A consumer brand wants a foldable mini camera quadcopter to sell with its own handset and have made under contract. Buyers are beginners and teenagers who fly indoors or in calm air. They carry it in a pocket, stowed in the handset with its propellers on, and want it flying seconds after they take it out.

It must hold its height when the sticks are released and send live pictures to a phone. The pilot must be able to tell nose from tail at a glance. The brand's blue has to show on a black body. It will be flown into walls, landed hard and forced by impatient fingers. Charging may be left unattended, so it must stop whenever the battery is below 0 °C or above 45 °C. Owners replace propellers themselves, without tools.

| Need | Target or limit |
|---|---|
| Yearly volume | 100,000 |
| Stowed, propellers on | fits the handset's well, 65 × 65 mm and 32 mm deep |
| Open, over the rotor discs | at most 110 × 110 mm |
| Mass, ready to fly | at most 28 g |
| Supply | rechargeable, 3.7 V; 6 W mean in flight |
| Flight time | 0.11 h (6.6 min) |
| Charging | within 90 min, from the brand's 5 V USB lead (two-pole plug, 1 mm pitch) |
| Folding and unfolding | by one finger, at most 2 N at the rotor; stays open in flight |
| Finger forcing a rotor sideways, open or stowed | 20 N |
| Hard landing under one rotor | 15 N upward |
| Live picture | 640 × 480, at least 25 frames a second |
| Control reach | 30 m |

# The design

## What the well and the battery demand

Two needs pull apart: large rotors for flight time, and a 65 mm square for stowing. At the 28 g limit each rotor must lift 7 g; at the 24 g I aim for, 6 g. The energy needed is 6 W × 0.11 h = 0.66 Wh.

The structural cases are 20 N sideways and 15 N upward at a rotor. In flight, the joints see only about 0.11 N of thrust and 0.7 mN m of rotor reaction.

## Getting four rotors into 65 mm

| Question | Option | Outcome |
|---|---|---|
| Folding | Each side's two arms toward each other | Hubs end 10 mm apart, so a 21 mm blade laid along the side hits the next hub. Rejected |
| | All four the same way round | One blade pair lies along each side, about 8 mm clear of the next. Chosen |
| Holding the arm | Friction joint | Holds wherever it is left, even short of its stop. Rejected |
| | Sprung face cam | Drives the arm to its stop. Chosen |
| Arm | One-piece tube | Leads must be threaded blind round the pivot. Rejected |
| | Arm and cover, split level | Motor and leads are laid in from above. Chosen |

Folding is what allows discs of 42.4 mm. Side by side in the well they could be 32.5 mm at most, and ideal hover power, which goes with 1/diameter, would be 30 % higher.

The pivots stand on a 33 mm square, with each rotor 15.4 mm from its pivot. Open, the rotors are 54.8 mm apart and the discs span 97 mm. A 90° fold would measure 65.7 mm over the pods' clips, so the arms fold 93°, which gives 64.4 mm.

## Stacking the body

From the ground up:

- the belly box starts at 3.7 mm
- the cell lies from 5.2 to 11.7 mm
- the flight board's underside is at 14.4 mm
- the Wi-Fi board's underside is at 18.2 mm
- the roof peaks at 22.9 mm
- the propeller hubs end at 29 mm

One board for everything would be about 11 mm longer (17.4² / 26.6), and the shells with it. The second board uses room already under the roof.

## A pivot that snaps

Each arm ends in an 8.6 mm drum on a 3 mm post of the upper shell. A spring pushes the drum down onto three teeth of the lower shell.

The spring has 0.35 mm wire, a mean diameter of 3.85 mm and 2.5 active coils. Its rate is 81,500 × 0.35⁴ / (8 × 3.85³ × 2.5) = 1.07 N/mm. Squeezed 2.5 mm it gives 2.7 N; with the drum lifted 0.45 mm, 3.2 N.

The flanks rise 1 mm in 21° of turn, so without friction the torque is 2.7 / 0.367 = 7.4 mN m. With friction I estimate 2.3 mN m pressing the arm on its stop and 15 to 17 mN m to release it. The first is three times the rotor's reaction; the second is about 1 N at the rotor for a finger. The arm snaps home over its last 9° (0.45 × 21).

The screw draws post and lug together without pinching the drum, so tightening it doesn't stiffen the fold.

A finger's 20 N puts 20 × 15.4 / 4.5 = 68 N on the open stop and 20 × 15.4 / 4.2 = 73 N on the folded one. Walls on both shells share it, and a gusset ties the lower ones to the lug. I estimate 33 MPa of tension, against 42 MPa for ABS.

## Rotors without gears

A 6 × 14 mm coreless motor drives each propeller directly. Hover takes 0.4 mN m at 23,000 rpm. At 0.68 mN m an ampere, the 1.1 A limit gives 0.75 mN m, against the 0.7 needed at 30,000 rpm. There I expect 11 g of lift per rotor, 1.8 times the hover load. The motor's own bushes carry the shaft.

The can is gripped by four ribs, 5.95 mm across, in a crown on the arm, and stands on a seat in the cover. The crown's windows leave it open to the rotor's air. The propeller's bore is a hexagon, 0.75 mm across flats on a 0.8 mm shaft, so that it should pull off by hand.

## Power, signals and leads

The 220 mAh cell holds 0.81 Wh, and the 6 W budget uses 81 % of it. My own sum is higher:

- shafts: 4 × 0.4 mN m × 2,410 rad/s = 3.9 W
- windings: (3.7 − 30,000 / 14,000) V / 1.1 A = 1.4 Ω, so 4 × 0.6² × 1.4 = 2 W
- boards: about 0.85 W

That makes 6.8 W, or 92 % of the cell in 0.11 h. Before release, more efficient blades must bring the motors' share in hover down from 5.9 W to 6 − 0.85 = 5.15 W. The boards' share is only estimated, so the 6 W must be proved by the cell's mean draw in flight.

Peak current is 4.4 A for the motors plus 0.3 A for the boards. The cell's plug carries 5 A over two poles each way. Charging at a steady 280 mA would take 47 min, to which the final taper adds, and a thermistor gates it between 3 and 42 °C. Set at 0 and 45 °C themselves, the gate could overstep them by its own error: about 0.5 °C for a thermistor within 1 % in resistance and B value, and 2 °C, the most I allow, for the charger with its resistors. That is 2.5 °C together, so both settings lie 3 °C inside. The cell's maker must still confirm that it may be charged at 280 mA, which is 1.27 C.

A barometer holds height, with foam over it against the rotors' wash. Each radio has a 30 mm wire aerial, a quarter wave at 2.4 GHz. Blue front propellers and two red tail lights show the heading.

Motor leads run through the hollow arm and round a sleeve inside the drum. Folding winds on about 4.3 mm (2.68 mm × 1.62 rad) from a loop that holds 8 mm.

## Pieces for 100,000 a year

| Pieces | Material | Process | What it asks of the shape |
|---|---|---|---|
| Upper and lower shell | ABS | injection moulded | 0.9 mm walls; faces where the mould halves meet lean 3° |
| Arm, arm cover (4 each) | ABS | injection moulded | level split; the clip's opening is formed without a slide |
| Pivot ring (4) | ABS, blue | injection moulded | own piece, for its colour |
| Propellers (2 of each hand) | PP | injection moulded | 0.25 mm edges, about 0.9 mm in the middle |
| Lens bezel | ABS | injection moulded | drawn along the lens axis |
| Detent spring (4) | spring steel | coiled | closed ends |
| Two boards | FR4 | etched, placed, reflowed | 0.8 mm thick |
| Cell pad, barometer foam | foam | die cut | flat outlines, rounded corners |

Motors, cell, camera, sensors, connectors, switch and 1.4 × 6 mm screws are bought.

## Building it upside down

1. Stand each motor in its cover, lay its leads in the open channel, and snap the arm on.
2. Cement the rings to the upper shell and lay the shell on its back.
3. Seat the camera in its bezel, then the Wi-Fi board, then the flight board. Unequal headers let the boards mate one way only.
4. Add springs and arms, and plug in the motors.
5. Plug in the cell standing on end, then lay it over with its pad.
6. Close with the lower shell and four screws, then press on the propellers.

For service, the same four screws open the belly, and the cell and motors unplug.

## Does it meet the brief?

| Target | Verdict |
|---|---|
| 100,000 a year | Processes suit it; to be tested at the moulds' trial |
| 65 × 65 × 32 mm stowed | Height met, 29 mm. Width to be tested: 64.4 mm nominal, but pivot play can bring it to about 65 mm, so that play or the clips' reach must shrink before release. Blades must be laid along the sides by hand |
| 110 mm open | Met: 97 mm |
| 28 g | To be weighed: 24 to 25 g estimated, of which motors and cell make 12.7 g |
| 3.7 V, 6 W mean | Voltage met; power missed on paper, at about 6.8 W |
| 0.11 h flight | To be tested; it leaves 8 % of the cell |
| 90 min charge | To be tested; 47 min plus the taper. The socket matches the lead's plug: two poles, 1 mm pitch |
| No charging outside 0 to 45 °C | To be tested on a cold and a hot cell; the gate is set at 3 and 42 °C, and an error of 2.5 °C leaves 0.5 °C at each end |
| Fold at 2 N or less, stays open | To be tested; about 1 N estimated |
| 20 N sideways | To be tested; one spot of the stop's face may reach 57 MPa and dent, so the face must first be made larger |
| 15 N landing | To be tested; 24 MPa estimated |
| 640 × 480, 25 frames a second | Camera gives 30; the radio link is to be tested |
| 30 m reach | To be tested |
| Height hold | To be tested |
| Nose and tail, blue on black | Met by propellers, rings and lights |
| Propeller change without tools | To be tested; 6 to 8 N pull estimated |
| Flown into walls | Not shown: the blades reach furthest and have no guards. The blow on blades and pivots must be worked out, then tested |
| Flying within seconds | Not shown; unfolding, start-up and radio link must be timed |

Some weak spots stay open. The blades are thick for their 7.3 mm chord so that they fill in moulding, which costs lift. The lugs may yield from about 26 N on a foot, so a 1 m fall onto a hard floor can still break something. The buyer has yet to say what fall it must survive; for 1 m the lugs, now 1.25 mm thick, must grow. The crown's thin top ring carries the motor's grip for life, so the ribs must be finished to size at the mould's trial. The model doesn't yet have the more efficient blades, the larger stop faces, the smaller pivot play or clips' reach, or the ribs' final size.

design.py (build123d, millimetres) builds the pieces and their assembly, and ends with product, the parts list, where each made piece names the folder of its shop programs. Its other words: bodies: what moves as one, the first standing still; joins: how the copies of a body hold; joints: a tree, each at 0 in the pose drawn; holds_by: the pair that keeps a setting, or hand, or load; stops: copies that meet at the end of a range; followers: pushed along until they touch; springs: their two ends; cables: drawn only; order: each copy with the way it comes from, and how far; show: about six seconds of the product at work; yearly: how many are made in a year; spec: the ratings, loads, sizes and flows of such a product; turn: leaves its place by turning; drives: what moves each axis; balances: it walks, flies, swims or balances. Part 1 of 2:

FILE: design.py
"""Folding pocket camera quadcopter. The nose points to -y, so the aircraft's own right side is -x."""
import functools
import math

from build123d import *


# ---- Layout
PIVOT = 16.5  # x and y of each fold pivot
ARM = 15.4  # fold pivot to rotor axis
FOLD = 93  # draws the pods' clips inside the 65 square in which the aircraft stows
HEIGHT = 29
WALL = 0.9
DRAFT = 1
BORE_DRAFT = 0.6
SHUT_DRAFT = 3  # where a mould's halves shut on each other, and on the edges of the windows and the barb that lead into such faces
LEAD_IN = 0.3
INSIDE_R, ROOT_R = 0.4, 0.25  # between walls; round pegs and posts, where more would sink the face behind
# For each corner: the way its open arm points, its propeller's hand, and the angle at which the blades stand.
CORNERS = {"front left": (-45, "A", -43), "front right": (-135, "B", 43), "rear left": (45, "B", 42), "rear right": (135, "A", -42)}
PIVOT_R = PIVOT * math.sqrt(2)

# ---- Shells
SEAM = 15
OUTLINE = [(14.5, 0), (15.9, 9.5), (15.9, 15.9), (9.5, 15.9), (0, 15)]  # a quarter of the seam, waisted on each side
APEX, NOTCH, TIP = (0, 0, 22.9), (0, 7.8, 22.5), (8.4, 8.4, 22.4)  # the star-shaped crown
SHOULDER, CREST_END, VALLEY = (5.7, 10, 22.35), (13, 13, 19), (0, 11.9, 17.3)  # ridges and the slopes between them
LEDGE_RIM = (15, 16.4)  # how far out, and how high, the ledge under each slope ends
DECK_W, DECK_Y, DECK_Z, DECK_LEAN = 20, 14.1, 19.7, 12  # the raised deck at the tail
NOSE_W, NOSE_Y, NOSE_Z = 7.4, -14.9, 18.5  # hood over the camera
COLLAR_D, COLLAR_Y = 6.8, -15.9
HOOD_W, HOOD_X, HOOD_Z = 8.2, -14.75, 19.2  # hood over the charging socket
PORT_W, PORT_TOP, HOOD_NOTCH_W, HOOD_NOTCH_X = 6.2, 18.3, 3.8, -12.9
FLOOR = 11.1  # underside of the body
BELLY_W, BELLY_L, BELLY_Z, BELLY_R, BELLY_EDGE = 21.8, 29.2, 3.7, 1.2, 1.1
TAIL_W, TAIL_TOP = 12.8, 16.6  # a gap in the ledge under the deck: the lights shine out of it, and warm air leaves
VENT_W, VENT_L, VENT_PITCH, VENTS = 1.4, 12, 3.6, 4  # in the belly
BED_W, BED_L, BED_H = 0.7, 18, 0.6  # ribs beside those vents hold the cell off them
SIDE_VENT_X, SIDE_VENT_L = 12.2, 9  # in the floor on each side of the belly, under the boards

# ---- Fold pivot; angles count from the open arm, anticlockwise
# A spring round the post presses the drum down on three teeth of the lug. Open or folded, they stand on the flanks of recesses in its underside, which turn
# the arm against its stop with 2.3 N mm and let it go at 15 to 17 N mm. Between the two, the drum rides on the teeth, higher by LIFT.
LIFT, END_PLAY = 0.45, 0.15
TEETH, TOOTH_AT, TOOTH_R, TOOTH_TIP, FLANK = 3, 180, 3.6, 2, 21  # half the tip's angle; degrees of turn for 1 of rise, a slope of 42 degrees
SPRING_D, SPRING_WIRE, SPRING_COILS, SPRING_FREE, SPRING_Z = 4.2, 0.35, 2.5, 5.6, 16.1  # 2.7 N seated and 3.2 N lifted
DRUM_D, DRUM_Z, DRUM_TOP = 8.6, 11.6, 17.1
LUG_D, LUG_Z, LUG_TOP = 9.6, 10.2, DRUM_Z - END_PLAY
POCKET_D, POCKET_R = DRUM_D + 0.2, 0.25
SKIRT_D, LIP_D, LIP_TOP = 10.8, 11.9, 15.9
LIP_ROOT = 1.6  # how far the lug runs on under the web from the lip's end, which it anchors
BUTTRESS_Y, BUTTRESS_BACK = 4.6, -5.8  # the folded arm's stop, under the skirt's other end, braced on the lower shell's wall
CAP_D, CAP_TOP, CAP_ROOF, EAR_D, EAR_Z = 8.3, 20.2, 19.2, 9.2, DRUM_TOP + LIFT + END_PLAY
RING_D, RING_BORE, RING_Z, RING_TOP, RING_EDGE = 10.2, CAP_D + 0.08, 18.9, 20.5, 0.25  # 0.9 wide, the least that the mould fills
POST_D, POST_Z, PILOT_D, RUNNING = 3, 11.8, 1.1, 0.2
BOSS_D, BOSS_TOP, SOCKET_PLAY = 4.8, 12.3, 0.1  # the post ends in a socket on the lug
HEAD_ROOM_D, SCREW_HOLE_D, SCREW_Z, SCREW_D, SCREW_L = 3, 1.6, 10.9, 1.4, 6  # thread-forming screw 1.4 x 6
CORNER_D, CORNER_Z = 15, 12.7  # the floor is thicker round each pivot, and a gusset ties the lug to it, to the lip and to the buttress
SLEEVE_D, TRACK_D, TRACK_Z, TRACK_TOP = 4.9, 6.8, 13.3, 15.2  # a sleeve shuts the post off from the track in which the leads run round it
DAM_FROM, DAM_TO = 30, 60  # a dam shuts the track's other side, and keys the cover to the arm so that the clip stays hooked
WINDOW_FROM, WINDOW_TO, MOUTH_Y = 112, 242, -2.9  # the leads pass the drum's wall and the lip here, clear of both at every angle

# ---- Arm and pod
ARM_SEAM = 14.4
ARM_WALL = 1.1
WEB_W, WEB_TOP = 5.1, 18.5
WEB_DRAFT = 3  # of the cover's web: a stop meets it at the seam first, and bears on its whole height as it gives
STOP_Y = WEB_W / 2 + 0.02  # the web stands against the ends of lip and skirt when open, and of buttress and skirt when folded
POD_D, POD_TOP = 8.3, 19
CROWN_D, CROWN_TOP, SLOT_W = 8.1, 23.5, 3.6  # the slots' width is that at the top; the fingers are thick enough to fill
CROWN_HOLE_D = 3.9  # wider than the propeller's stem, which can't touch it however far it is pushed down
POD_FOOT = [(3.9, 6.8), (2.5, 3.3), (2.1, 2.9)]  # radius and height, down the taper
NUB_D = 2.2
RIB_W, RIB_REACH, RIB_Z, DUCT_W = 3.2, 5.5, 6.5, 1.2  # duct for the leads on the pod's inner side
CLIP_ARC, CLIP_GAP_W, CLIP_IN, CLIP_OUT = 84, 4.2, 4.45, 5.45
CLIP_ROOT, CLIP_BAR, CLIP_TOP = 12.5, 17.4, 18.4
BARB_W, BARB_R, BARB_Z, BARB_LAND, CLIP_PLAY = 4.1, 4.85, 15.4, 0.6, 0.1  # its width counts from the seam; the barb is solid with the pod, and the loop springs over it
KEYS, KEY_L, KEY_W, KEY_TOP, KEY_PLAY = [(4.9, 1), (7.8, -1)], 1.6, 1.3, 15.1, 0.05  # x and side; they locate the cover, and the leads weave between them

# ---- Coreless motor 0614
MOTOR_D, MOTOR_L, MOTOR_TOP, SHAFT_D, SHAFT_L = 6, 14, 22.4, 0.8, 4.7
MOTOR_Z = MOTOR_TOP - MOTOR_L
MOTOR_GRIP, MOTOR_END_PLAY = 0.05, 0.1  # across the ribs in the crown, whose thin top ring bears it for good; the motor stands on its seat in the cover, with this play under the crown

# ---- Propeller
HUB_Z, STEM_D, BULB_D, BULB_Z, DOME = 23.9, 3.6, 4.2, 25.5, 0.9
HUB_GRIP = 0.05  # the bore is blind, and the shaft's tip stops on its floor
DIMPLE_D, DIMPLE_DEPTH = 1.1, 0.35  # on top of the hub, round the gate
# Radius, half chord, height, pitch angle, camber and greatest thickness. Middle and edges are as thin as the mould fills
AEROFOILS = [(0, 1.85, 26.8, 31, 0.1, 0.95), (3, 2.2, 26.8, 29, 0.14, 0.95), (6, 2.8, 26.78, 25, 0.18, 0.9), (9.5, 3.4, 26.73, 20, 0.24, 0.9), (13, 3.65, 26.7, 16, 0.26, 0.9),
             (16, 3.45, 26.67, 14, 0.23, 0.9), (18.5, 2.8, 26.67, 12, 0.16, 0.9), (20, 1.95, 26.68, 11, 0.08, 0.85), (20.8, 1.15, 26.7, 11, 0.03, 0.7), (21.2, 0.35, 26.7, 11, 0, 0.4)]
BLADE_EDGE, NOSE_FULL, TAIL_FULL = 0.25, 0.95, 0.7  # the last two: how far out along the half chord the section stays full

# ---- Camera
BEZEL_D, BEZEL_Y, BEZEL_EDGE = 5.7, -18.4, 0.2
NECK_D, NECK_PLAY, BEZEL_BACK = 5, 0.1, -13.85  # the bezel's neck lies in the collar, and its shoulder passes a blow on the nose to both shells
LENS_D, LENS_Y, SENSOR_W, SENSOR_T = 3, -17.5, 4.6, 1.6
CRADLE_PLAY = 0.1  # two ribs in the hood take the sensor's square base and keep the camera level

# ---- Boards, sockets and cell
PCB = 0.8
BOARD_Z = 14.4
BOARD_TOP = BOARD_Z + PCB
BOARD_X, BOARD_Y, BOARD_CORNER, BOARD_R = 13.3, 12.85, 22.2, 0.6  # half sizes; x + y along the cut corners
TAB_W, TAB_X, BAY_W, BAY_Y = 5.8, -14.6, 5.6, -10.8  # tab for the charging socket, bay for the camera
CLAMP_X, CLAMP_Y, CLAMP_D, PIN_D, PIN_HOLE_D = 11.8, 6.6, 1.8, 1, 1.2
UPPER_CLAMP_D = 1.6  # slimmer, so that the slope above it doesn't sink
CLAMPS = [(sx * CLAMP_X, sy * CLAMP_Y) for sx in (1, -1) for sy in (1, -1)]
PINS = [(CLAMP_X, -CLAMP_Y), (-CLAMP_X, CLAMP_Y)]
MOTOR_SOCKET, CELL_SOCKET = (2, 4.3), (5, 4.5)  # poles and length of JST ACH and of Molex Pico-EZmate, both mated from above
SOCKET_H, SOCKET_FLOOR, SOCKET_WALL, POLE_PITCH = 1.4, 0.3, 0.5, 1.2
PLUG_L, PLUG_KEY, PLUG_GRIP = 3.2, 0.5, 0.03
SOCKET_R, CELL_SOCKET_Y = 12.4, 8
CHARGE_W, CHARGE_L, CHARGE_H, CHARGE_X = 4, 4.25, 2.9, -14.1  # JST SH, two poles; x of its mouth
SWITCH_L, SWITCH_W, SWITCH_H, SWITCH_X, SWITCH_Y = 6.7, 2.6, 1.4, -11.7, -1.2  # MSK-12C02
SWITCH_PEG_D, SWITCH_PEG_L, SWITCH_PEG_PITCH, SWITCH_HOLE_D = 0.75, 0.5, 3, 0.9
LEVER_W, LEVER_T, LEVER_L, THROW = 1.3, 0.8, 2.5, 1.5
HEADER_X, HEADER_PITCH, HEADER_W, HEADER_H, HEADER_HOLE_D = 6.6, 1.27, 2.1, 1, 0.65  # the WiFi board stands on one at each side
SUPPLY_POLES, GROUND_POLES = 4, 3  # turned half round, the pins of each stand between the other's holes, so that the boards plug together one way only
HEADER_PIN, HEADER_REACH, HEADER_TAIL, STRIP_H = 0.4, 1.7, 1.2, 2  # the pins plug into a low socket strip
WIFI_W, WIFI_R, WIFI_Z = 17.4, 1.5, BOARD_TOP + STRIP_H + HEADER_H
KEEPER_X, KEEPER_Y, KEEPER_PLAY = 6.9, 6.4, 0.1  # pegs under the crown keep the WiFi board plugged in; two have a pin that locates it
WIFI_PINS = [(KEEPER_X, KEEPER_Y), (-KEEPER_X, -KEEPER_Y)]
FLEX_POLES, FLEX_PITCH, FLEX_W, FLEX_L, FLEX_H, FLEX_Y, FLEX_T = 16, 0.5, 10, 3.6, 1, -6.4, 0.15  # socket for the camera's flex
RADIO_FEED, WIFI_FEED, FEED_HOLE_D, ANTENNA_D = (4.6, -11.4), (-3.2, 7.5), 0.5, 0.4
BARO_AT, BARO_SIZE = (-6, 6), (2, 2.5, 1)
BARO_FOAM_W, BARO_FOAM_R, BARO_FOAM_T = 3.5, 0.5, 2.8  # squeezed to 2 over the sensor
CELL_W, CELL_L, CELL_T, CELL_Z = 19, 26, 6.5, BELLY_Z + WALL + BED_H
CELL_TAPE_L, CELL_TAPE_T = 3, 4  # the taped end, toward the nose, with the tabs and the protection strip
PAD_W, PAD_L, PAD_LEG, PAD_BAR, PAD_R, PAD_T, PAD_Y = 17, 19, 3, 5, 1, 2, 1  # a U, squeezed to 1.3 under the sockets; air and the leads pass between its legs
LEAD_D, CELL_LEAD_D = 0.45, 0.8
LOOP_X, LOOP_Y, LOOP_TOP = -6.7, -2.2, 18  # from each pivot: the leads' slack stands between the skirt and the flight board's corner

LENS_AXIS = Axis((0, 0, SEAM), (0, 1, 0))
UP = (Align.CENTER, Align.CENTER, Align.MIN)
PIVOTS = [Rot(0, 0, way) * Pos(PIVOT_R, 0, 0) for way, _, _ in CORNERS.values()]
SUPPLY_PINS, GROUND_PINS = ([(x, ((poles - 1) / 2 - k) * HEADER_PITCH) for k in range(poles)] for x, poles in ((HEADER_X, SUPPLY_POLES), (-HEADER_X, GROUND_POLES)))  # from pole 1
HEADER_PINS = SUPPLY_PINS + GROUND_PINS
SWITCH_PEGS = [(SWITCH_X, SWITCH_Y + side * SWITCH_PEG_PITCH / 2) for side in (1, -1)]


# ---------------------------------------------------------------- features that many pieces share
def lean(height, angle=DRAFT):
    return abs(height) * math.tan(math.radians(angle))


def polar(r, angle):
    return r * math.cos(math.radians(angle)), r * math.sin(math.radians(angle))


def turned(profile, x=0):
    """The profile (radius, z) revolved about the upright at x."""
    with BuildPart() as body:
        with BuildSketch(Plane.XZ):
            Polygon(*[(x + r, z) for r, z in profile], align=None)
        revolve(axis=Axis((x, 0, 0), (0, 0, 1)))
    return body.part


def peg(d, z0, z1, x=0, taper=DRAFT):
    """A round of diameter d at z0 that narrows by its draft toward z1."""
    return turned([(0, z0), (d / 2, z0), (d / 2 - lean(z1 - z0, taper), z1), (0, z1)], x)


def prism(corners, z0, z1, taper=DRAFT, inset=0):
    """The outline at z0, drawn toward z1 with draft."""
    with BuildPart() as body:
        with BuildSketch(Plane.XY.offset(z0)):
            Polygon(*corners, align=None)
            if inset:
                offset(amount=-inset, kind=Kind.INTERSECTION)
        extrude(amount=z1 - z0, dir=(0, 0, 1))
        if taper:
            draft(body.faces().filter_by(Axis.Z, reverse=True), Plane((0, 0, z0), z_dir=(0, 0, z1 - z0)), taper)
    return body.part


def eased(body, z, radius=INSIDE_R):
    """The body with its edges at height z rounded."""
    with BuildPart() as rounded:
        add(body)
        fillet(rounded.edges().filter_by_position(Axis.Z, z - 0.01, z + 0.01), radius)
    return rounded.part


def above(edges, z):
    """The edges that don't lie flat at height z."""
    return edges.filter_by(lambda edge: edge.position_at(0.5).Z > z + 0.01)


def rect(x0, x1, y0, y1):
    return [(x0, y0), (x1, y0), (x1, y1), (x0, y1)]


def slab(x0, x1, width, z0, z1, taper=DRAFT):
    """A block along x, centred on y = 0."""
    return prism(rect(x0, x1, -width / 2, width / 2), z0, z1, taper)


def sector(start, end, r=8):
    return [(0, 0), *(polar(r, start + (end - start) * k / 4) for k in range(5))]


def rod_y(d, front, back, taper=0):
    """A round on the lens axis, d at its front, which widens by its draft toward the back."""
    with BuildPart() as body:
        with BuildSketch(Plane.XY.offset(SEAM)):
            Polygon((0, front), (d / 2, front), (d / 2 + lean(back - front, taper), back), (0, back), align=None)
        revolve(axis=LENS_AXIS)
    return body.part


def facet(a, b, c, wall):
    """The plane through three corners, its normal upward, sunk by wall."""
    normal = (Vector(b) - Vector(a)).cross(Vector(c) - Vector(a))
    return Plane(origin=a, z_dir=normal if normal.Z > 0 else -normal).offset(-wall)


def seam_outline():
    half = OUTLINE + [(-x, y) for x, y in OUTLINE[-2:0:-1]]
    return half + [(-x, -y) for x, y in half]


def folded_stop(y, behind=0):
    """The point at y on the face that stops the folded arm, or so far behind it."""
    along_x, along_y = polar(1, FOLD)
    return (y * along_x - STOP_Y - behind) / along_y, y


def tooth(start, end, reach, z0, height):
    """A piece of face cam from the boss out to reach. Its top runs between two angles, and its flanks fall away along radii."""
    flank, steps = FLANK * height, math.ceil((end - start) / 15)
    with BuildPart() as cam:
        for z, a, b in ((z0, start - flank, end + flank), (z0 + height, start, end)):
            with BuildSketch(Plane.XY.offset(z)):
                Polygon(*[polar(r, a + (b - a) * k / steps) for r, order in ((2 * reach, 1), (1, -1)) for k in range(steps + 1)[::order]], align=None)
        loft(ruled=True)
        add(peg(2 * reach, z0, z0 + height, taper=3), mode=Mode.INTERSECT)
    return cam.part


def board_pin(z0, z1):
    """A pin that hangs from z1 into a board's locating hole."""
    return turned([(0, z0 + 0.05), (PIN_D / 2 - 0.2, z0 + 0.05), (PIN_D / 2, z0 + LEAD_IN), (PIN_D / 2, z1), (0, z1)])


# ---------------------------------------------------------------- upper shell
@functools.cache
def canopy(wall=0):
    """The faceted body above the seam; with wall, the room inside it."""
    with BuildPart() as roof:
        add(prism(rect(0, 18, 0, 18), SEAM, 24, 0))
        for corners in ((APEX, NOTCH, TIP), (TIP, SHOULDER, CREST_END), (NOTCH, SHOULDER, VALLEY)):
            split(bisect_by=facet(*corners, wall), keep=Keep.BOTTOM)
            split(bisect_by=facet(*[(y, x, z) for x, y, z in corners], wall), keep=Keep.BOTTOM)
        mirror(about=Plane.YZ)
        mirror(about=Plane.XZ)
    with BuildPart() as ledges:
        add(slab(-18, 18, 36, SEAM, VALLEY[2] + 1, 0))
        for side in range(4):
            corners = [Vector(corner).rotate(Axis.Z, 90 * side) for corner in (VALLEY, (-1, *LEDGE_RIM), (1, *LEDGE_RIM))]
            split(bisect_by=facet(*corners, wall), keep=Keep.BOTTOM)
    with BuildPart() as deck:
        add(prism(rect(-DECK_W / 2, DECK_W / 2, 5, 16), SEAM, DECK_Z - wall, 0, wall))
        split(bisect_by=facet((-1, DECK_Y, DECK_Z), (1, DECK_Y, DECK_Z), (0, DECK_Y + lean(1, DECK_LEAN), DECK_Z - 1), wall), keep=Keep.BOTTOM)
        if wall:
            fillet(above(deck.edges(), SEAM), INSIDE_R)
    with BuildPart() as body:
        add([roof.part, ledges.part, deck.part])
        add(prism(seam_outline(), SEAM, 24, inset=wall), mode=Mode.INTERSECT)
        add(prism(rect(-NOSE_W / 2, NOSE_W / 2, NOSE_Y, -5), SEAM, NOSE_Z - wall, inset=wall))
        add(prism(rect(HOOD_X, -5, -HOOD_W / 2, HOOD_W / 2), SEAM, HOOD_Z - wall, inset=wall))
    return body.part


@functools.cache
def ear():
    """One pivot of the upper shell: cap, skirt and lip."""
    with BuildPart() as skirt:
        add(peg(SKIRT_D, SEAM, RING_Z))
        add(prism([folded_stop(-STOP_Y), folded_stop(8), (-8, 8), (-8, -8), (8, -8), (8, -STOP_Y)], SEAM, RING_Z, BORE_DRAFT), mode=Mode.INTERSECT)
    with BuildPart() as lip:
        add(peg(LIP_D, SEAM, LIP_TOP))
        add(prism(rect(-8, 8, -8, -STOP_Y), SEAM, LIP_TOP), mode=Mode.INTERSECT)
    with BuildPart() as body:
        add(turned([(0, EAR_Z), (EAR_D / 2, EAR_Z), (EAR_D / 2 - lean(RING_Z - EAR_Z), RING_Z), (CAP_D / 2, RING_Z), (CAP_D / 2 - 0.02, CAP_TOP - 0.15), (CAP_D / 2 - 0.17, CAP_TOP),
                    (0, CAP_TOP)]))
        add([skirt.part, lip.part])
    return body.part


@functools.cache
def drum_room():
    """What the upper shell leaves free for an arm's drum and for its spring."""
    with BuildPart() as room:
        add(eased(peg(POCKET_D + 0.05, SEAM, EAR_Z, taper=BORE_DRAFT), EAR_Z, POCKET_R))
        add(eased(peg(SPRING_D + 1.4, EAR_Z, CAP_ROOF, taper=3), CAP_ROOF))
    return room.part


@functools.cache
def upper_skin():
    """The upper shell as seen from above, solid down to the seam."""
    with BuildPart() as skin:
        add(canopy())
        with Locations(*PIVOTS):
            add(peg(RING_D + 0.1, RING_Z, 24, taper=-DRAFT), mode=Mode.SUBTRACT)  # seat of the ring
            add(ear())
        fillet(skin.edges(Select.NEW).filter_by(GeomType.PARABOLA), INSIDE_R)  # where the side walls meet the skirts, and carry the pivots
        add(rod_y(COLLAR_D, COLLAR_Y, NOSE_Y + 0.5))
        split(bisect_by=Plane.XY.offset(SEAM), keep=Keep.TOP)
    return skin.part


def tail_gap():
    return prism(rect(-TAIL_W / 2, TAIL_W / 2, BOARD_Y, 17), SEAM, TAIL_TOP, SHUT_DRAFT)


def charging_port():
    """The opening in the side hood, with the notch in its roof."""
    with BuildPart() as port:
        add(slab(-16, HOOD_X + 2, PORT_W, SEAM, PORT_TOP, SHUT_DRAFT))
        add(slab(-16, HOOD_NOTCH_X, HOOD_NOTCH_W, PORT_TOP - 0.5, HOOD_Z + 1, SHUT_DRAFT))
    return port.part


def neck_bore():
    return rod_y(NECK_D + NECK_PLAY, COLLAR_Y - 1, BEZEL_BACK)


def make_upper_shell():
    with BuildPart() as room:
        add(canopy(WALL))
        with Locations(*PIVOTS):
            add(peg(SKIRT_D + 0.9, SEAM, 24, taper=-DRAFT), mode=Mode.SUBTRACT)
        fillet(above(room.edges(Select.NEW), SEAM), INSIDE_R)
        with Locations(*CLAMPS):
            add(peg(UPPER_CLAMP_D, BOARD_TOP, 22, taper=-BORE_DRAFT), mode=Mode.SUBTRACT)
        fillet(room.edges(Select.NEW).filter_by(GeomType.ELLIPSE), ROOT_R)
        with GridLocations(2 * KEEPER_X, 2 * KEEPER_Y, 2, 2):
            add(peg(CLAMP_D, WIFI_Z + PCB + KEEPER_PLAY, 22, taper=-DRAFT), mode=Mode.SUBTRACT)
        fillet(room.edges(Select.NEW).filter_by(GeomType.ELLIPSE), ROOT_R)
        inner = (SENSOR_W + CRADLE_PLAY) / 2 + lean(SENSOR_W / 2, BORE_DRAFT)
        for side in (1, -1):
            add(prism(rect(*sorted((side * inner, side * (inner + WALL))), NOSE_Y, BEZEL_BACK + SENSOR_T), BOARD_TOP + 0.1, NOSE_Z, -BORE_DRAFT), mode=Mode.SUBTRACT)
    with BuildPart() as shell:
        add(upper_skin())
        add(room.part, mode=Mode.SUBTRACT)
        with Locations(*PIVOTS):
            add(drum_room(), mode=Mode.SUBTRACT)
            add(turned([(0, CAP_TOP - 0.5), (0, CAP_ROOF), (PILOT_D / 2, CAP_ROOF), (PILOT_D / 2, POST_Z + 0.2), (PILOT_D / 2 + 0.2, POST_Z),
                        (POST_D / 2 - 0.2, POST_Z), (POST_D / 2, POST_Z + 0.2), (POST_D / 2 + 0.07, CAP_TOP - 0.5)]))  # post with the screw's pilot
        fillet(shell.edges(Select.NEW).filter_by(GeomType.CIRCLE).filter_by(lambda e: e.radius > POST_D / 2), ROOT_R)  # the posts' roots, inside the springs
        with Locations(*PINS):
            add(board_pin(BOARD_Z, BOARD_TOP))
        with Locations(*WIFI_PINS):
            add(board_pin(WIFI_Z, WIFI_Z + PCB + KEEPER_PLAY))
        add([neck_bore(), tail_gap(), charging_port()], mode=Mode.SUBTRACT)
    return shell.part


def make_pivot_ring():
    inner, outer, draft_in = RING_BORE / 2, RING_D / 2, lean(RING_TOP - RING_Z, BORE_DRAFT)
    with BuildPart() as ring:
        with BuildSketch(Plane.XZ) as section:
            Polygon((inner + 0.15, RING_Z), (outer, RING_Z), (outer - draft_in, RING_TOP), (inner - draft_in, RING_TOP), (inner, RING_Z + LEAD_IN), align=None)
            fillet(section.vertices().group_by(Axis.Y)[-1], RING_EDGE)
        revolve(axis=Axis.Z)
    return ring.part


# ---------------------------------------------------------------- lower shell
def belly(wall=0):
    """The box for the cell; with wall, the room inside it."""
    with BuildPart() as box:
        with BuildSketch(Plane.XY.offset(FLOOR + wall)):
            RectangleRounded(BELLY_W - 2 * wall, BELLY_L - 2 * wall, BELLY_R - wall)
        extrude(amount=BELLY_Z - FLOOR, taper=DRAFT)
        fillet(box.edges().group_by(Axis.Z)[0], (BELLY_EDGE - wall) * 0.8)
    return box.part


@functools.cache
def lower_skin():
    """The lower shell as seen from below, solid up to the seam."""
    with BuildPart() as stops:  # lip and buttress; the arm swings between their ends
        add(peg(LIP_D, SEAM, FLOOR))
        add(prism(rect(-8, 8, -8, 0.3 - STOP_Y), SEAM, FLOOR), mode=Mode.INTERSECT)
        add(prism(rect(BUTTRESS_BACK, 0.3 - STOP_Y, 0, BUTTRESS_Y), SEAM, FLOOR))
        add(prism([folded_stop(-STOP_Y), (8, -STOP_Y), (8, 8), folded_stop(8)], SEAM, FLOOR, inset=-lean(SEAM - ARM_SEAM)), mode=Mode.SUBTRACT)
    stop, tip = -STOP_Y - 0.1, BUTTRESS_Y - 0.1
    foot = [(0, LUG_Z), (LIP_D / 2 - 0.6, LUG_Z), (LIP_D / 2 - 0.15, LUG_Z + 0.45), (LIP_D / 2 - 0.12, FLOOR)]
    with BuildPart() as gusset:
        add(turned([*foot, (0, FLOOR)]))
        add(prism([folded_stop(stop, 0.1), folded_stop(tip, 0.1), (-8, tip), (-8, -8), (8, -8), (8, stop)], FLOOR, LUG_Z), mode=Mode.INTERSECT)
    with BuildPart() as root:
        add(turned([*foot, (LIP_D / 2 - 0.1, LUG_TOP), (0, LUG_TOP)]))
        add(prism([(0, -STOP_Y - 0.3), (LIP_D / 2, -STOP_Y - 0.3), (LIP_D / 2, LIP_ROOT / 3 - STOP_Y), (LUG_D / 2 - 0.3, 2 * LIP_ROOT - STOP_Y), (0, 0)], LUG_TOP, LUG_Z), mode=Mode.INTERSECT)
    with BuildPart() as lug:
        add([turned([(0, LUG_Z), (LUG_D / 2 - 0.3, LUG_Z), (LUG_D / 2, LUG_Z + 0.3), (LUG_D / 2, LUG_TOP), (0, LUG_TOP)]), root.part])
    with BuildPart() as skin:
        add([prism(seam_outline(), SEAM, FLOOR), belly(), rod_y(COLLAR_D, COLLAR_Y, NOSE_Y + 0.5)])
        with Locations(*PIVOTS):
            add([stops.part, gusset.part, lug.part])
            add(peg(HEAD_ROOM_D + 0.05, LUG_Z, SCREW_Z), mode=Mode.SUBTRACT)
        split(bisect_by=Plane.XY.offset(SEAM), keep=Keep.BOTTOM)
    return skin.part


def side_notches():
    """For the flight board's tab, and under it for the switch's lever."""
    with BuildPart() as notches:
        add(slab(-16, -13, PORT_W, SEAM, BOARD_Z - 0.2, SHUT_DRAFT))
        with Locations((0, SWITCH_Y)):
            add(slab(-16, -13, LEVER_W + THROW + 0.7, SEAM, BOARD_Z - SWITCH_H + 0.1, SHUT_DRAFT))
    return notches.part


def make_lower_shell():
    socket = (POST_D + SOCKET_PLAY) / 2
    with BuildPart() as pocket:
        add(eased(peg(POCKET_D + 0.07, SEAM, LUG_TOP, taper=BORE_DRAFT), LUG_TOP, POCKET_R))
        add(prism([(0, 0), (-7, 0), (-7, MOUTH_Y), (0, MOUTH_Y)], SEAM, CORNER_Z + 0.3), mode=Mode.ADD)
    with BuildPart() as room:
        add(eased(prism(seam_outline(), SEAM, FLOOR + WALL, inset=WALL), FLOOR + WALL))
        with Locations(*PIVOTS):
            add(turned([(0, FLOOR), (CORNER_D / 2 + 1.5, FLOOR), (CORNER_D / 2, CORNER_Z), (0, CORNER_Z)]), mode=Mode.SUBTRACT)
        add(belly(WALL))
        with BuildSketch(Plane.XY.offset(FLOOR + WALL)):
            RectangleRounded(BELLY_W - 2 * WALL, BELLY_L - 2 * WALL, BELLY_R - WALL)
        extrude(amount=SEAM - FLOOR - WALL, taper=-DRAFT)
    with BuildPart() as shell:
        add(lower_skin())
        add(room.part, mode=Mode.SUBTRACT)
        with Locations(*PIVOTS):
            add(pocket.part, mode=Mode.SUBTRACT)
            with PolarLocations(0, TEETH, TOOTH_AT):
                add(tooth(-TOOTH_TIP, TOOTH_TIP, TOOTH_R, LUG_TOP, END_PLAY + LIFT))
            add(turned([(0, SCREW_Z), (BOSS_D / 2, SCREW_Z), (BOSS_D / 2, BOSS_TOP - 0.2), (BOSS_D / 2 - 0.2, BOSS_TOP), (0, BOSS_TOP)]))
            add(turned([(0, SCREW_Z), (SCREW_HOLE_D / 2, SCREW_Z), (SCREW_HOLE_D / 2, POST_Z), (socket, POST_Z), (socket, BOSS_TOP - 0.15), (socket + 0.15, BOSS_TOP),
                        (0, BOSS_TOP)]), mode=Mode.SUBTRACT)  # socket for the post, and the screw's hole
        with Locations(*CLAMPS):
            add(peg(CLAMP_D, FLOOR + WALL, BOARD_Z))
        with GridLocations(VENT_PITCH, 1, VENTS + 1, 1):
            add(slab(-BED_W / 2, BED_W / 2, BED_L, BELLY_Z + WALL, CELL_Z, 3))
        add([neck_bore(), side_notches()], mode=Mode.SUBTRACT)
        with BuildSketch(Plane.XY.offset(BELLY_Z)):
            with GridLocations(VENT_PITCH, 1, VENTS, 1):
                SlotOverall(VENT_L, VENT_W, rotation=90)
        with BuildSketch(Plane.XY.offset(FLOOR)):
            with GridLocations(2 * SIDE_VENT_X, 1, 2, 1):
                SlotOverall(SIDE_VENT_L, VENT_W - 0.2, rotation=90)
        extrude(amount=WALL, taper=-3, mode=Mode.SUBTRACT)
    return shell.part


# ---------------------------------------------------------------- arm, along x from its pivot
def barb_strip():
    """What lies between the barb's two sides."""
    return slab(ARM, ARM + 6, BARB_W, ARM_SEAM, POD_TOP, SHUT_DRAFT)


@functools.cache
def arm_skin():
    """The arm as seen from above, solid down to its seam."""
    pod, crown = POD_D / 2, CROWN_D / 2
    with BuildPart() as barb:
        add(turned([(0, BARB_Z), (pod + 0.15, BARB_Z), (BARB_R, CLIP_BAR - BARB_LAND), (BARB_R, CLIP_BAR - CLIP_PLAY), (pod + 0.15, CLIP_BAR - CLIP_PLAY), (pod + 0.05, POD_TOP),
                    (0, POD_TOP)], ARM))
        add(barb_strip(), mode=Mode.INTERSECT)
    with BuildPart() as slots:
        with Locations((ARM, 0)):
            with PolarLocations(0, 4, 45):
                add(slab(1, 5, SLOT_W, CROWN_TOP, POD_TOP, SHUT_DRAFT))
            add(peg(MOTOR_D + 0.08, POD_TOP, CROWN_TOP, taper=SHUT_DRAFT), mode=Mode.SUBTRACT)
    with BuildPart() as skin:
        add(slab(0, ARM, WEB_W, ARM_SEAM, WEB_TOP))
        add([peg(EAR_D + 0.3, DRUM_TOP, WEB_TOP, taper=-DRAFT), peg(RING_D + 0.3, RING_Z - LIFT - END_PLAY, WEB_TOP, taper=0)], mode=Mode.SUBTRACT)  # clear of ear and ring
        add(peg(DRUM_D, ARM_SEAM, DRUM_TOP))
        chamfer(skin.edges().filter_by_position(Axis.Z, DRUM_TOP - 0.01, DRUM_TOP + 0.01).sort_by(Axis.X)[0], 0.2)
        add(barb.part)
        add(turned([(0, ARM_SEAM), (pod, ARM_SEAM), (pod - lean(POD_TOP - ARM_SEAM), POD_TOP), (crown, POD_TOP), (crown - 0.07, CROWN_TOP - 0.3),
                    (crown - 0.35, CROWN_TOP), (0, CROWN_TOP)], ARM))
        add(slots.part, mode=Mode.SUBTRACT)
        add(eased(peg(DRUM_D - 2 * ARM_WALL, DRUM_TOP, SPRING_Z), SPRING_Z), mode=Mode.SUBTRACT)  # the spring's seat
    return skin.part


def lead_track(z):
    """The ring round the sleeve and its way into the web, from the seam to z."""
    with BuildPart() as track:
        add([peg(TRACK_D, ARM_SEAM, z), slab(0, DRUM_D, WEB_W - 2 * ARM_WALL - 0.02, ARM_SEAM, z)])
        add(peg(SLEEVE_D, ARM_SEAM, z, taper=-DRAFT), mode=Mode.SUBTRACT)
    return track.part


def web_room(x, z):
    """The hollow of the web from x to the pod, from the seam to z."""
    return eased(slab(x, ARM - POD_D / 2, WEB_W - 2 * ARM_WALL, ARM_SEAM, z), z)


def make_arm():
    can, crown, bore, foot = MOTOR_D / 2, MOTOR_TOP + MOTOR_END_PLAY, (POST_D + RUNNING) / 2 + 0.03, POD_TOP + 0.4  # the post has grown by its draft
    crest = can - MOTOR_GRIP / 2
    with BuildPart() as crush_rib:  # one in each finger of the crown, with a ramp for the can
        add(prism([(crest + 0.2, -0.3), (crest, -0.1), (crest, 0.1), (crest + 0.2, 0.3), (crest + 0.5, 0.3), (crest + 0.5, -0.3)], crown, foot, BORE_DRAFT))
        split(bisect_by=facet((crest, -1, foot + 0.8), (crest, 1, foot + 0.8), (can + 0.1, 0, foot + 0.1), 0), keep=Keep.TOP)
    with BuildPart() as arm:
        add(arm_skin())
        add([lead_track(TRACK_TOP), web_room(EAR_D / 2 + ARM_WALL, WEB_TOP - ARM_WALL)], mode=Mode.SUBTRACT)
        add(turned([(0, ARM_SEAM), (bore, ARM_SEAM), (bore, SPRING_Z - 0.15), (bore + 0.15, SPRING_Z), (0, SPRING_Z)]), mode=Mode.SUBTRACT)
        add(turned([(0, ARM_SEAM), (can + LEAD_IN, ARM_SEAM), (can + 0.1, ARM_SEAM + LEAD_IN), (can + 0.03, crown),
                    (CROWN_HOLE_D / 2, crown), (CROWN_HOLE_D / 2, CROWN_TOP), (0, CROWN_TOP)], ARM), mode=Mode.SUBTRACT)
        with Locations((ARM, 0)):
            with PolarLocations(0, 4):
                add(crush_rib.part)
    return arm.part


@functools.cache
def clip_loop():
    """The loop on the cover's outer side that snaps over the arm's barb."""
    with BuildPart() as loop:
        add(turned([(POD_D / 2 - 0.4, CLIP_ROOT), (CLIP_OUT, ARM_SEAM), (CLIP_OUT - 0.04, CLIP_TOP - 0.2), (CLIP_OUT - 0.2, CLIP_TOP), (CLIP_IN + LEAD_IN, CLIP_TOP),
                    (CLIP_IN, CLIP_TOP - 0.5), (CLIP_IN - 0.05, ARM_SEAM), (POD_D / 2 - 0.4, ARM_SEAM)], ARM))
        with Locations((ARM, 0)):
            add(prism(sector(-CLIP_ARC / 2, CLIP_ARC / 2), CLIP_ROOT - 1, CLIP_TOP, BORE_DRAFT), mode=Mode.INTERSECT)
        add(slab(ARM, ARM + 6, CLIP_GAP_W, CLIP_ROOT - 1, CLIP_BAR, BORE_DRAFT), mode=Mode.SUBTRACT)
    return loop.part


@functools.cache
def cover_skin():
    """The arm's cover as seen from below, solid up to its seam."""
    with BuildPart() as pod:
        with BuildSketch(Plane.XZ.shift_origin((ARM, 0, 0))):
            with BuildLine():
                Polyline((0, 0), (0, ARM_SEAM), (POD_D / 2, ARM_SEAM), *POD_FOOT, (NUB_D / 2 + 0.05, POD_FOOT[-1][1] - 0.5), (NUB_D / 2, NUB_D / 2))
                RadiusArc((NUB_D / 2, NUB_D / 2), (0, 0), NUB_D / 2)
            make_face()
        revolve(axis=Axis((ARM, 0, 0), (0, 0, 1)))
    clear, seated = BOSS_D / 2 + 0.15, TOOTH_TIP - FLANK * END_PLAY  # a recess is as deep as the tooth is high, and clears its tip by the end play
    with BuildPart() as skin:
        add([eased(peg(DRUM_D, ARM_SEAM, DRUM_Z), DRUM_Z, POCKET_R), slab(0, ARM, WEB_W, ARM_SEAM, DRUM_Z, WEB_DRAFT), pod.part])
        add(slab(ARM - RIB_REACH, ARM, RIB_W, DRUM_Z, RIB_Z))
        add(peg(2 * clear, DRUM_Z, BOSS_TOP + END_PLAY), mode=Mode.SUBTRACT)
        with PolarLocations(0, TEETH, TOOTH_AT):  # a tooth stands at one end of a recess when open, and at the other end of the next when folded
            add(tooth(-seated, 360 / TEETH - FOLD + seated, TOOTH_R + 0.15, DRUM_Z, LIFT + END_PLAY), mode=Mode.SUBTRACT)
    return skin.part


def lead_window():
    """The gap in the drum's wall. The wall's end, which swings toward the leads in folding, is fully rounded."""
    thick, middle = (DRUM_D - TRACK_D) / 2, (DRUM_D + TRACK_D) / 4
    end = WINDOW_FROM - math.degrees(thick / 2 / middle)
    with BuildPart() as window:
        add(prism(sector(end, WINDOW_TO, 5.2), ARM_SEAM, TRACK_Z, 0))
        add(peg(TRACK_D - 1, ARM_SEAM, TRACK_Z, taper=0), mode=Mode.SUBTRACT)
        with Locations(polar(middle, end)):
            add(peg(thick - 0.06, ARM_SEAM, TRACK_Z, taper=0), mode=Mode.SUBTRACT)
    return window.part


def make_arm_cover():
    can, floor, seat, bore = MOTOR_D / 2, DRUM_Z + ARM_WALL, MOTOR_Z, (POST_D + RUNNING) / 2
    with BuildPart() as ramp:
        add(slab(ARM - RIB_REACH + WALL, ARM, DUCT_W + 0.15, ARM_SEAM, RIB_Z, BORE_DRAFT))
        split(bisect_by=facet((ARM - 3, -1, RIB_Z + 0.35), (ARM - 3, 1, RIB_Z + 0.35), (ARM - 4.5, 0, RIB_Z + 1.1), 0), keep=Keep.TOP)
    with BuildPart() as dam:
        add(turned([(SLEEVE_D / 2 - 0.1, TRACK_Z), (TRACK_D / 2 + 0.1, TRACK_Z), (TRACK_D / 2 + 0.1, ARM_SEAM), (TRACK_D / 2 - 0.03, ARM_SEAM), (TRACK_D / 2 - 0.07, KEY_TOP),
                    (SLEEVE_D / 2 + 0.07, KEY_TOP), (SLEEVE_D / 2 + 0.03, ARM_SEAM), (SLEEVE_D / 2 - 0.1, ARM_SEAM)]))
        add(prism(sector(DAM_FROM, DAM_TO), TRACK_Z, KEY_TOP), mode=Mode.INTERSECT)
    with BuildPart() as cover:
        add([cover_skin(), clip_loop()])
        add([lead_track(TRACK_Z), web_room(DRUM_D / 2 + 0.3, floor), ramp.part, lead_window()], mode=Mode.SUBTRACT)
        add(turned([(0, DRUM_Z), (bore, DRUM_Z), (bore, ARM_SEAM - 0.1), (bore + 0.1, ARM_SEAM), (0, ARM_SEAM)]), mode=Mode.SUBTRACT)
        add(turned([(0, ARM_SEAM), (can + LEAD_IN, ARM_SEAM), (can + 0.1, ARM_SEAM - LEAD_IN), (can + 0.05, seat), (can - 0.3, seat), (can - 0.35, RIB_Z),
                    (1.5, 3.9), (0, 3.5)], ARM), mode=Mode.SUBTRACT)  # the motor's seat, and room for its leads
        add(dam.part)
        inner = WEB_W / 2 - ARM_WALL
        for x, side in KEYS:
            for reach, z0, z1, taper in ((inner + 0.2, floor, ARM_SEAM, 0), (inner - KEY_PLAY, ARM_SEAM, KEY_TOP, 3)):
                add(prism(rect(x, x + KEY_L, *sorted((side * (inner - KEY_W), side * reach))), z0, z1, taper))
    return cover.part


def make_detent_spring():
    with BuildPart() as spring:
        add(turned(rect(SPRING_D / 2 - SPRING_WIRE, SPRING_D / 2, 0, CAP_ROOF - SPRING_Z)))
    return spring.part


# ---------------------------------------------------------------- propellers
def aerofoil(r, half, z, pitch, camber, side):
    """The poles of a curve across the blade at radius r, from the tail to the round nose: its mean line, lifted by side (at the edges, in the middle)."""
    rise, (edge, middle) = lean(half, pitch), side
    belly = (4 * (camber + middle) - edge) / 3
    return [(r, at * half, z + at * rise + lift) for at, lift in ((-1, edge), (-TAIL_FULL, belly), (NOSE_FULL, belly), (1, edge))]


@functools.cache
def make_propeller_b():
    """Turns anticlockwise, seen from above."""
    sections = []
    for *foil, thick in AEROFOILS:
        top, bottom = (aerofoil(*foil, (s * BLADE_EDGE / 2, s * thick / 2)) for s in (1, -1))
        with BuildLine() as outline:
            Bezier(*top)
            Line(top[-1], bottom[-1])
            Bezier(*bottom[::-1])
            Line(bottom[0], top[0])
        sections.append(Face(outline.wire()))
    with BuildPart() as blade:
        loft(sections)
    bore, seat = (SHAFT_D - HUB_GRIP) / 2, MOTOR_TOP + SHAFT_L
    with BuildPart() as prop:
        with BuildSketch(Plane.XZ):
            with BuildLine():
                Polyline((BULB_D / 2 - DOME, HEIGHT), (0, HEIGHT), (0, HUB_Z), (STEM_D / 2, HUB_Z), (STEM_D / 2 + 0.03, BULB_Z - 0.5), (BULB_D / 2, BULB_Z), (BULB_D / 2, HEIGHT - DOME))
                RadiusArc((BULB_D / 2 - DOME, HEIGHT), (BULB_D / 2, HEIGHT - DOME), DOME)
            make_face()
        revolve(axis=Axis.Z)
        with PolarLocations(0, 2):
            add(blade.part)
        add(turned([(0, HUB_Z), (SHAFT_D / 2 + LEAD_IN, HUB_Z), (bore - 0.1, HUB_Z + 2 * LEAD_IN), (0, HUB_Z + 2 * LEAD_IN)]), mode=Mode.SUBTRACT)
        add(peg(DIMPLE_D, HEIGHT, HEIGHT - DIMPLE_DEPTH, taper=15), mode=Mode.SUBTRACT)
        with BuildSketch(Plane.XY.offset(HUB_Z)):  # the flats bite on the shaft and flow into the corners, which spares the hub
            RegularPolygon(bore, 6, major_radius=False)
        extrude(amount=seat - HUB_Z, mode=Mode.SUBTRACT)
    return prop.part


def make_propeller_a():
    """Turns clockwise, seen from above."""
    with BuildPart() as prop:
        add(make_propeller_b())
        mirror(about=Plane.XZ, mode=Mode.REPLACE)
    return prop.part


# ---------------------------------------------------------------- camera
def make_lens_bezel():
    with BuildPart() as bezel:
        add(rod_y(BEZEL_D, BEZEL_Y, COLLAR_Y, BORE_DRAFT))
        fillet(bezel.edges().sort_by(Axis.Y)[0], 0.3)
        add(rod_y(NECK_D, COLLAR_Y, BEZEL_BACK, -BORE_DRAFT))
        add(rod_y(LENS_D + 0.02, BEZEL_Y, BEZEL_BACK, BORE_DRAFT), mode=Mode.SUBTRACT)
        chamfer(bezel.edges().filter_by(GeomType.CIRCLE).filter_by(lambda e: e.radius < LENS_D / 2 + 0.1), BEZEL_EDGE)
    return bezel.part


def make_camera():
    """VGA module: lens barrel on a square sensor base; it looks along +z."""
    length = BEZEL_BACK - LENS_Y
    with BuildPart() as camera:
        with BuildSketch(Plane.XZ):
            with BuildLine():
                Polyline((0, length + 0.45), (0, 0), (LENS_D / 2, 0), (LENS_D / 2, length), (LENS_D / 2 - 0.1, length))
                RadiusArc((0, length + 0.45), (LENS_D / 2 - 0.1, length), 2.4)
            make_face()
        revolve(axis=Axis.Z)
        add(slab(-SENSOR_W / 2, SENSOR_W / 2, SENSOR_W, 0, -SENSOR_T, 0))
    return camera.part


# ---------------------------------------------------------------- motor and screw, bought
def make_motor_can():
    """Drawn can with its end plug, and the tubular magnet on a stem that carries two sintered bushes; z = 0 at the plug."""
    r, bush = MOTOR_D / 2, SHAFT_D / 2 + 0.02
    with BuildPart() as can:
        add(turned([(0, 0), (r - 0.1, 0), (r, 0.1), (r, MOTOR_L - 0.25), (r - 0.25, MOTOR_L), (0, MOTOR_L)]))
        add(turned([(0, 1), (1.3, 1), (1.3, 2.2), (r - 0.3, 2.2), (r - 0.3, MOTOR_L - 0.4), (1.1, MOTOR_L - 0.4), (1.1, 12.6), (2.05, 12.6), (2.05, 4), (bush, 4),
                    (bush, 5.2), (0.7, 5.2), (0.7, 12.6), (bush, 12.6), (bush, MOTOR_L), (0, MOTOR_L)]), mode=Mode.SUBTRACT)
    return can.part

def make_motor_rotor():
    """Shaft, commutator and self-supporting winding."""
    r, tip = SHAFT_D / 2, MOTOR_L + SHAFT_L
    with BuildPart() as rotor:
        add(turned([(0, 1.05), (0.7, 1.05), (0.7, 2.6), (2.55, 2.6), (2.55, 12.4), (2.2, 12.4), (2.2, 3.5), (0.7, 3.5), (0.7, 3.95), (r, 3.95), (r, tip - 0.1), (r - 0.1, tip), (0, tip)]))
    return rotor.part


def make_screw():
    r = SCREW_D / 2
    with BuildPart() as screw:
        add(turned([(0, -SCREW_L), (0.15, -SCREW_L), (r, 1.1 - SCREW_L), (r, 0), (1.35, 0), (1.35, 0.65), (0.95, 1.15), (0, 1.15)]))
        with BuildSketch(Plane.XY.offset(1.15)):
            Rectangle(1.5, 0.35)
            Rectangle(0.35, 1.5)
        extrude(amount=-0.7, mode=Mode.SUBTRACT)
    return screw.part


# ---------------------------------------------------------------- boards and what stands on them
def flight_outline():
    cut_x, cut_y = BOARD_CORNER - BOARD_Y, BOARD_CORNER - BOARD_X
    return [(BOARD_X, -cut_y), (BOARD_X, cut_y), (cut_x, BOARD_Y), (-cut_x, BOARD_Y), (-BOARD_X, cut_y), (-BOARD_X, TAB_W / 2), (TAB_X, TAB_W / 2), (TAB_X, -TAB_W / 2),
            (-BOARD_X, -TAB_W / 2), (-BOARD_X, -cut_y), (-cut_x, -BOARD_Y), (-BAY_W / 2, -BOARD_Y), (-BAY_W / 2, BAY_Y), (BAY_W / 2, BAY_Y), (BAY_W / 2, -BOARD_Y), (cut_x, -BOARD_Y)]


def make_flight_board():
    with BuildPart() as board:
        with BuildSketch() as outline:
            Polygon(*flight_outline(), align=None)
            fillet(outline.vertices(), BOARD_R)
            with Locations(*PINS):
                Circle(PIN_HOLE_D / 2, mode=Mode.SUBTRACT)
            with Locations(*SWITCH_PEGS):
                Circle(SWITCH_HOLE_D / 2, mode=Mode.SUBTRACT)
            with Locations(RADIO_FEED):
                Circle(FEED_HOLE_D / 2, mode=Mode.SUBTRACT)
            with Locations(*HEADER_PINS):
                Circle(HEADER_HOLE_D / 2, mode=Mode.SUBTRACT)
        extrude(amount=PCB)
    return board.part


def make_wifi_board():
    with BuildPart() as board:
        with BuildSketch():
            RectangleRounded(WIFI_W, WIFI_W, WIFI_R)
            with Locations(*WIFI_PINS):
                Circle(PIN_HOLE_D / 2, mode=Mode.SUBTRACT)
            with Locations(WIFI_FEED):
                Circle(FEED_HOLE_D / 2, mode=Mode.SUBTRACT)
            with Locations(*HEADER_PINS):
                Circle(HEADER_HOLE_D / 2, mode=Mode.SUBTRACT)
        extrude(amount=PCB)
    return board.part


def header_pins(poles, z0, z1, size=HEADER_PIN):
    with BuildPart() as pins:
        with GridLocations(1, HEADER_PITCH, 1, poles):
            add(slab(-size / 2, size / 2, size, z0, z1, 0))
    return pins.part


def make_header(poles):
    """1.27 pitch pin header; z = 0 on the socket strip."""
    with BuildPart() as header:
        Box(HEADER_W, poles * HEADER_PITCH, HEADER_H, align=UP)
        add(header_pins(poles, -HEADER_REACH, HEADER_H + HEADER_TAIL))
    return header.part


def make_header_socket(poles):
    """1.27 pitch socket strip."""
    with BuildPart() as strip:
        Box(HEADER_W, poles * HEADER_PITCH, STRIP_H, align=UP)
        add(header_pins(poles, -HEADER_TAIL, 0))
        add(header_pins(poles, 0.2, STRIP_H, HEADER_PIN - PLUG_GRIP), mode=Mode.SUBTRACT)
    return strip.part


def plug_outline(poles):
    """One corner is cut, as the key; the leads leave toward +x."""
    x, y = PLUG_L / 2, poles * POLE_PITCH / 2 + 0.4
    return [(x, -y), (x, y), (PLUG_KEY - x, y), (-x, y - PLUG_KEY), (-x, -y)]


def make_socket(poles, length):
    with BuildPart() as socket:
        Box(length, 2 * (plug_outline(poles)[1][1] + SOCKET_WALL), SOCKET_H, align=UP)
        add([prism(plug_outline(poles), SOCKET_FLOOR, SOCKET_H, 0), slab(0, length, poles * POLE_PITCH - 0.2, SOCKET_FLOOR, SOCKET_H, 0)], mode=Mode.SUBTRACT)
    return socket.part


def make_plug(poles):
    with BuildPart() as plug:
        add(prism(plug_outline(poles), SOCKET_FLOOR, SOCKET_H, 0, -PLUG_GRIP / 2))
        chamfer(plug.edges().group_by(Axis.Z)[0], 0.15)
    return plug.part


def make_charge_socket():
    """JST SH side-entry socket; its mouth is at x = 0."""
    with BuildPart() as socket:
        add(slab(0, CHARGE_L, CHARGE_W, 0, CHARGE_H, 0))
        add(slab(0, 3, CHARGE_W - 0.9, 0.5, CHARGE_H - 0.5, 0), mode=Mode.SUBTRACT)
        with Locations((1.9, 0, CHARGE_H / 2)):
            with GridLocations(1, 1, 1, 2):
                Box(2.2, 0.2, 0.6)
    return socket.part


def make_flex_socket():
    with BuildPart() as socket:
        Box(FLEX_W, FLEX_L, FLEX_H)
        with Locations((0, -FLEX_L / 2)):
            Box(FLEX_W - 1.4, FLEX_L, 2 * FLEX_T, mode=Mode.SUBTRACT)
    return socket.part


def make_switch_case():
    with BuildPart() as case:
        Box(SWITCH_W, SWITCH_L, SWITCH_H)
        Box(1.3, LEVER_W + THROW + 2, LEVER_T + 0.1, mode=Mode.SUBTRACT)
        with Locations((-SWITCH_W / 2, 0)):
            Box(SWITCH_W, LEVER_W + THROW, LEVER_T + 0.1, mode=Mode.SUBTRACT)
        with GridLocations(1, SWITCH_PEG_PITCH, 1, 2):
            add(peg(SWITCH_PEG_D, SWITCH_H / 2, SWITCH_H / 2 + SWITCH_PEG_L, taper=0))
    return case.part


def make_switch_lever():
    with BuildPart() as lever:
        Box(1.2, LEVER_W + 2, LEVER_T)
        add(slab(-SWITCH_W / 2 - LEVER_L, 0, LEVER_W, -LEVER_T / 2, LEVER_T / 2, 0))
    return lever.part


def make_barometer():
    with BuildPart() as sensor:
        Box(*BARO_SIZE, align=UP)
        with Locations((0.4, 0.6, BARO_SIZE[2])):
            Hole(0.15, 0.3)
    return sensor.part


def make_barometer_foam():
    with BuildPart() as foam:
        with BuildSketch():
            RectangleRounded(BARO_FOAM_W, BARO_FOAM_W, BARO_FOAM_R)
        extrude(amount=BARO_FOAM_T)
    return foam.part


def make_cell():
    with BuildPart() as cell:
        Box(CELL_W, CELL_L, CELL_T, align=UP)
        fillet(cell.edges(), 1)
        add(prism(rect(-CELL_W, CELL_W, -CELL_L, CELL_TAPE_L - CELL_L / 2), CELL_TAPE_T, CELL_T, 0), mode=Mode.SUBTRACT)
    return cell.part


def pad_outline():
    x, y = PAD_W / 2, PAD_L / 2
    return [(x, -y), (x, y), (-x, y), (-x, -y), (PAD_LEG - x, -y), (PAD_LEG - x, y - PAD_BAR), (x - PAD_LEG, y - PAD_BAR), (x - PAD_LEG, -y)]


def make_cell_pad():
    with BuildPart() as pad:
        with BuildSketch() as outline:
            Polygon(*pad_outline(), align=None)
            fillet(outline.vertices(), PAD_R)
        extrude(amount=PAD_T)
    return pad.part


# ---------------------------------------------------------------- assembly
MOTORS = {hand: [place * Pos(ARM, 0, MOTOR_Z) for place, corner in zip(PIVOTS, CORNERS.values()) if corner[1] == hand] for hand in "AB"}
PROPS = [Pos(*polar(PIVOT_R + ARM, way), 0) * Rot(0, 0, angle) for way, _, angle in CORNERS.values()]
MOTOR_PLUGS = [Rot(0, 0, way) * Pos(SOCKET_R, 0, BOARD_Z) * Rot(180, 0, 0) for way, _, _ in CORNERS.values()]
CELL_PLUG = Pos(0, CELL_SOCKET_Y, BOARD_Z) * Rot(0, 0, -90) * Rot(180, 0, 0)
SWITCH = Pos(SWITCH_X, SWITCH_Y, BOARD_Z - SWITCH_H / 2)

if __name__ == "__main__":
    ring, arm, cover, can, rotor, screw = make_pivot_ring(), make_arm(), make_arm_cover(), make_motor_can(), make_motor_rotor(), make_screw()
    prop_a, prop_b, socket, plug = make_propeller_a(), make_propeller_b(), make_socket(*MOTOR_SOCKET), make_plug(MOTOR_SOCKET[0])
    spring = make_detent_spring()
    assembly = Compound(children=[
        Location() * make_upper_shell(),  # Upper shell-1
        Location() * make_lower_shell(),  # Lower shell-1
        *[place * ring for place in PIVOTS],  # Pivot ring
        *[place * arm for place in PIVOTS],  # Arm
        *[place * cover for place in PIVOTS],  # Arm cover
        *[place * Pos(0, 0, SPRING_Z) * spring for place in PIVOTS],  # Detent spring
        *[place * can for place in MOTORS["A"]],  # Motor A
        *[place * rotor for place in MOTORS["A"]],  # Motor rotor A
        *[place * can for place in MOTORS["B"]],  # Motor B
        *[place * rotor for place in MOTORS["B"]],  # Motor rotor B
        PROPS[0] * prop_a,  # Front propeller A-1
        PROPS[1] * prop_b,  # Front propeller B-1
        PROPS[2] * prop_b,  # Rear propeller B-1
        PROPS[3] * prop_a,  # Rear propeller A-1
        *[place * Pos(0, 0, SCREW_Z) * Rot(180, 0, 0) * screw for place in PIVOTS],  # Screw
        Location() * make_lens_bezel(),  # Lens bezel-1
        Pos(0, BEZEL_BACK, SEAM) * Rot(90, 0, 0) * make_camera(),  # Camera-1
        Pos(0, FLEX_Y, WIFI_Z - FLEX_H / 2) * make_flex_socket(),  # Camera socket-1
        Pos(0, 0, BOARD_Z) * make_flight_board(),  # Flight board-1
        Pos(0, 0, WIFI_Z) * make_wifi_board(),  # WiFi board-1
        Pos(HEADER_X, 0, BOARD_TOP + STRIP_H) * make_header(SUPPLY_POLES),  # Board header-1
        Pos(HEADER_X, 0, BOARD_TOP) * make_header_socket(SUPPLY_POLES),  # Board socket-1
        Pos(-HEADER_X, 0, BOARD_TOP + STRIP_H) * make_header(GROUND_POLES),  # Ground header-1
        Pos(-HEADER_X, 0, BOARD_TOP) * make_header_socket(GROUND_POLES),  # Ground socket-1
        *[place * socket for place in MOTOR_PLUGS],  # Motor socket
        *[place * plug for place in MOTOR_PLUGS],  # Motor plug
        CELL_PLUG * make_socket(*CELL_SOCKET),  # Cell socket-1
        CELL_PLUG * make_plug(CELL_SOCKET[0]),  # Cell plug-1
        Pos(CHARGE_X, 0, BOARD_TOP) * make_charge_socket(),  # Charging socket-1
        SWITCH * make_switch_case(),  # Switch-1
        SWITCH * Pos(0, -THROW / 2, 0) * make_switch_lever(),  # Switch lever-1
        Pos(*BARO_AT, BOARD_TOP) * make_barometer(),  # Barometer-1
        Pos(*BARO_AT, WIFI_Z - BARO_FOAM_T) * make_barometer_foam(),  # Barometer foam-1
        Pos(0, 0, CELL_Z) * make_cell(),  # Cell-1
        Pos(0, PAD_Y, CELL_Z + CELL_T) * make_cell_pad(),  # Cell pad-1
    ])


# ---------------------------------------------------------------- product
def point(place, *at):
    return [round(v, 3) for v in (place * Pos(*at)).position]


def heading(place, *along):
    return [round(v, 3) for v in ((place * Pos(*along)).position - place.position).normalized()]
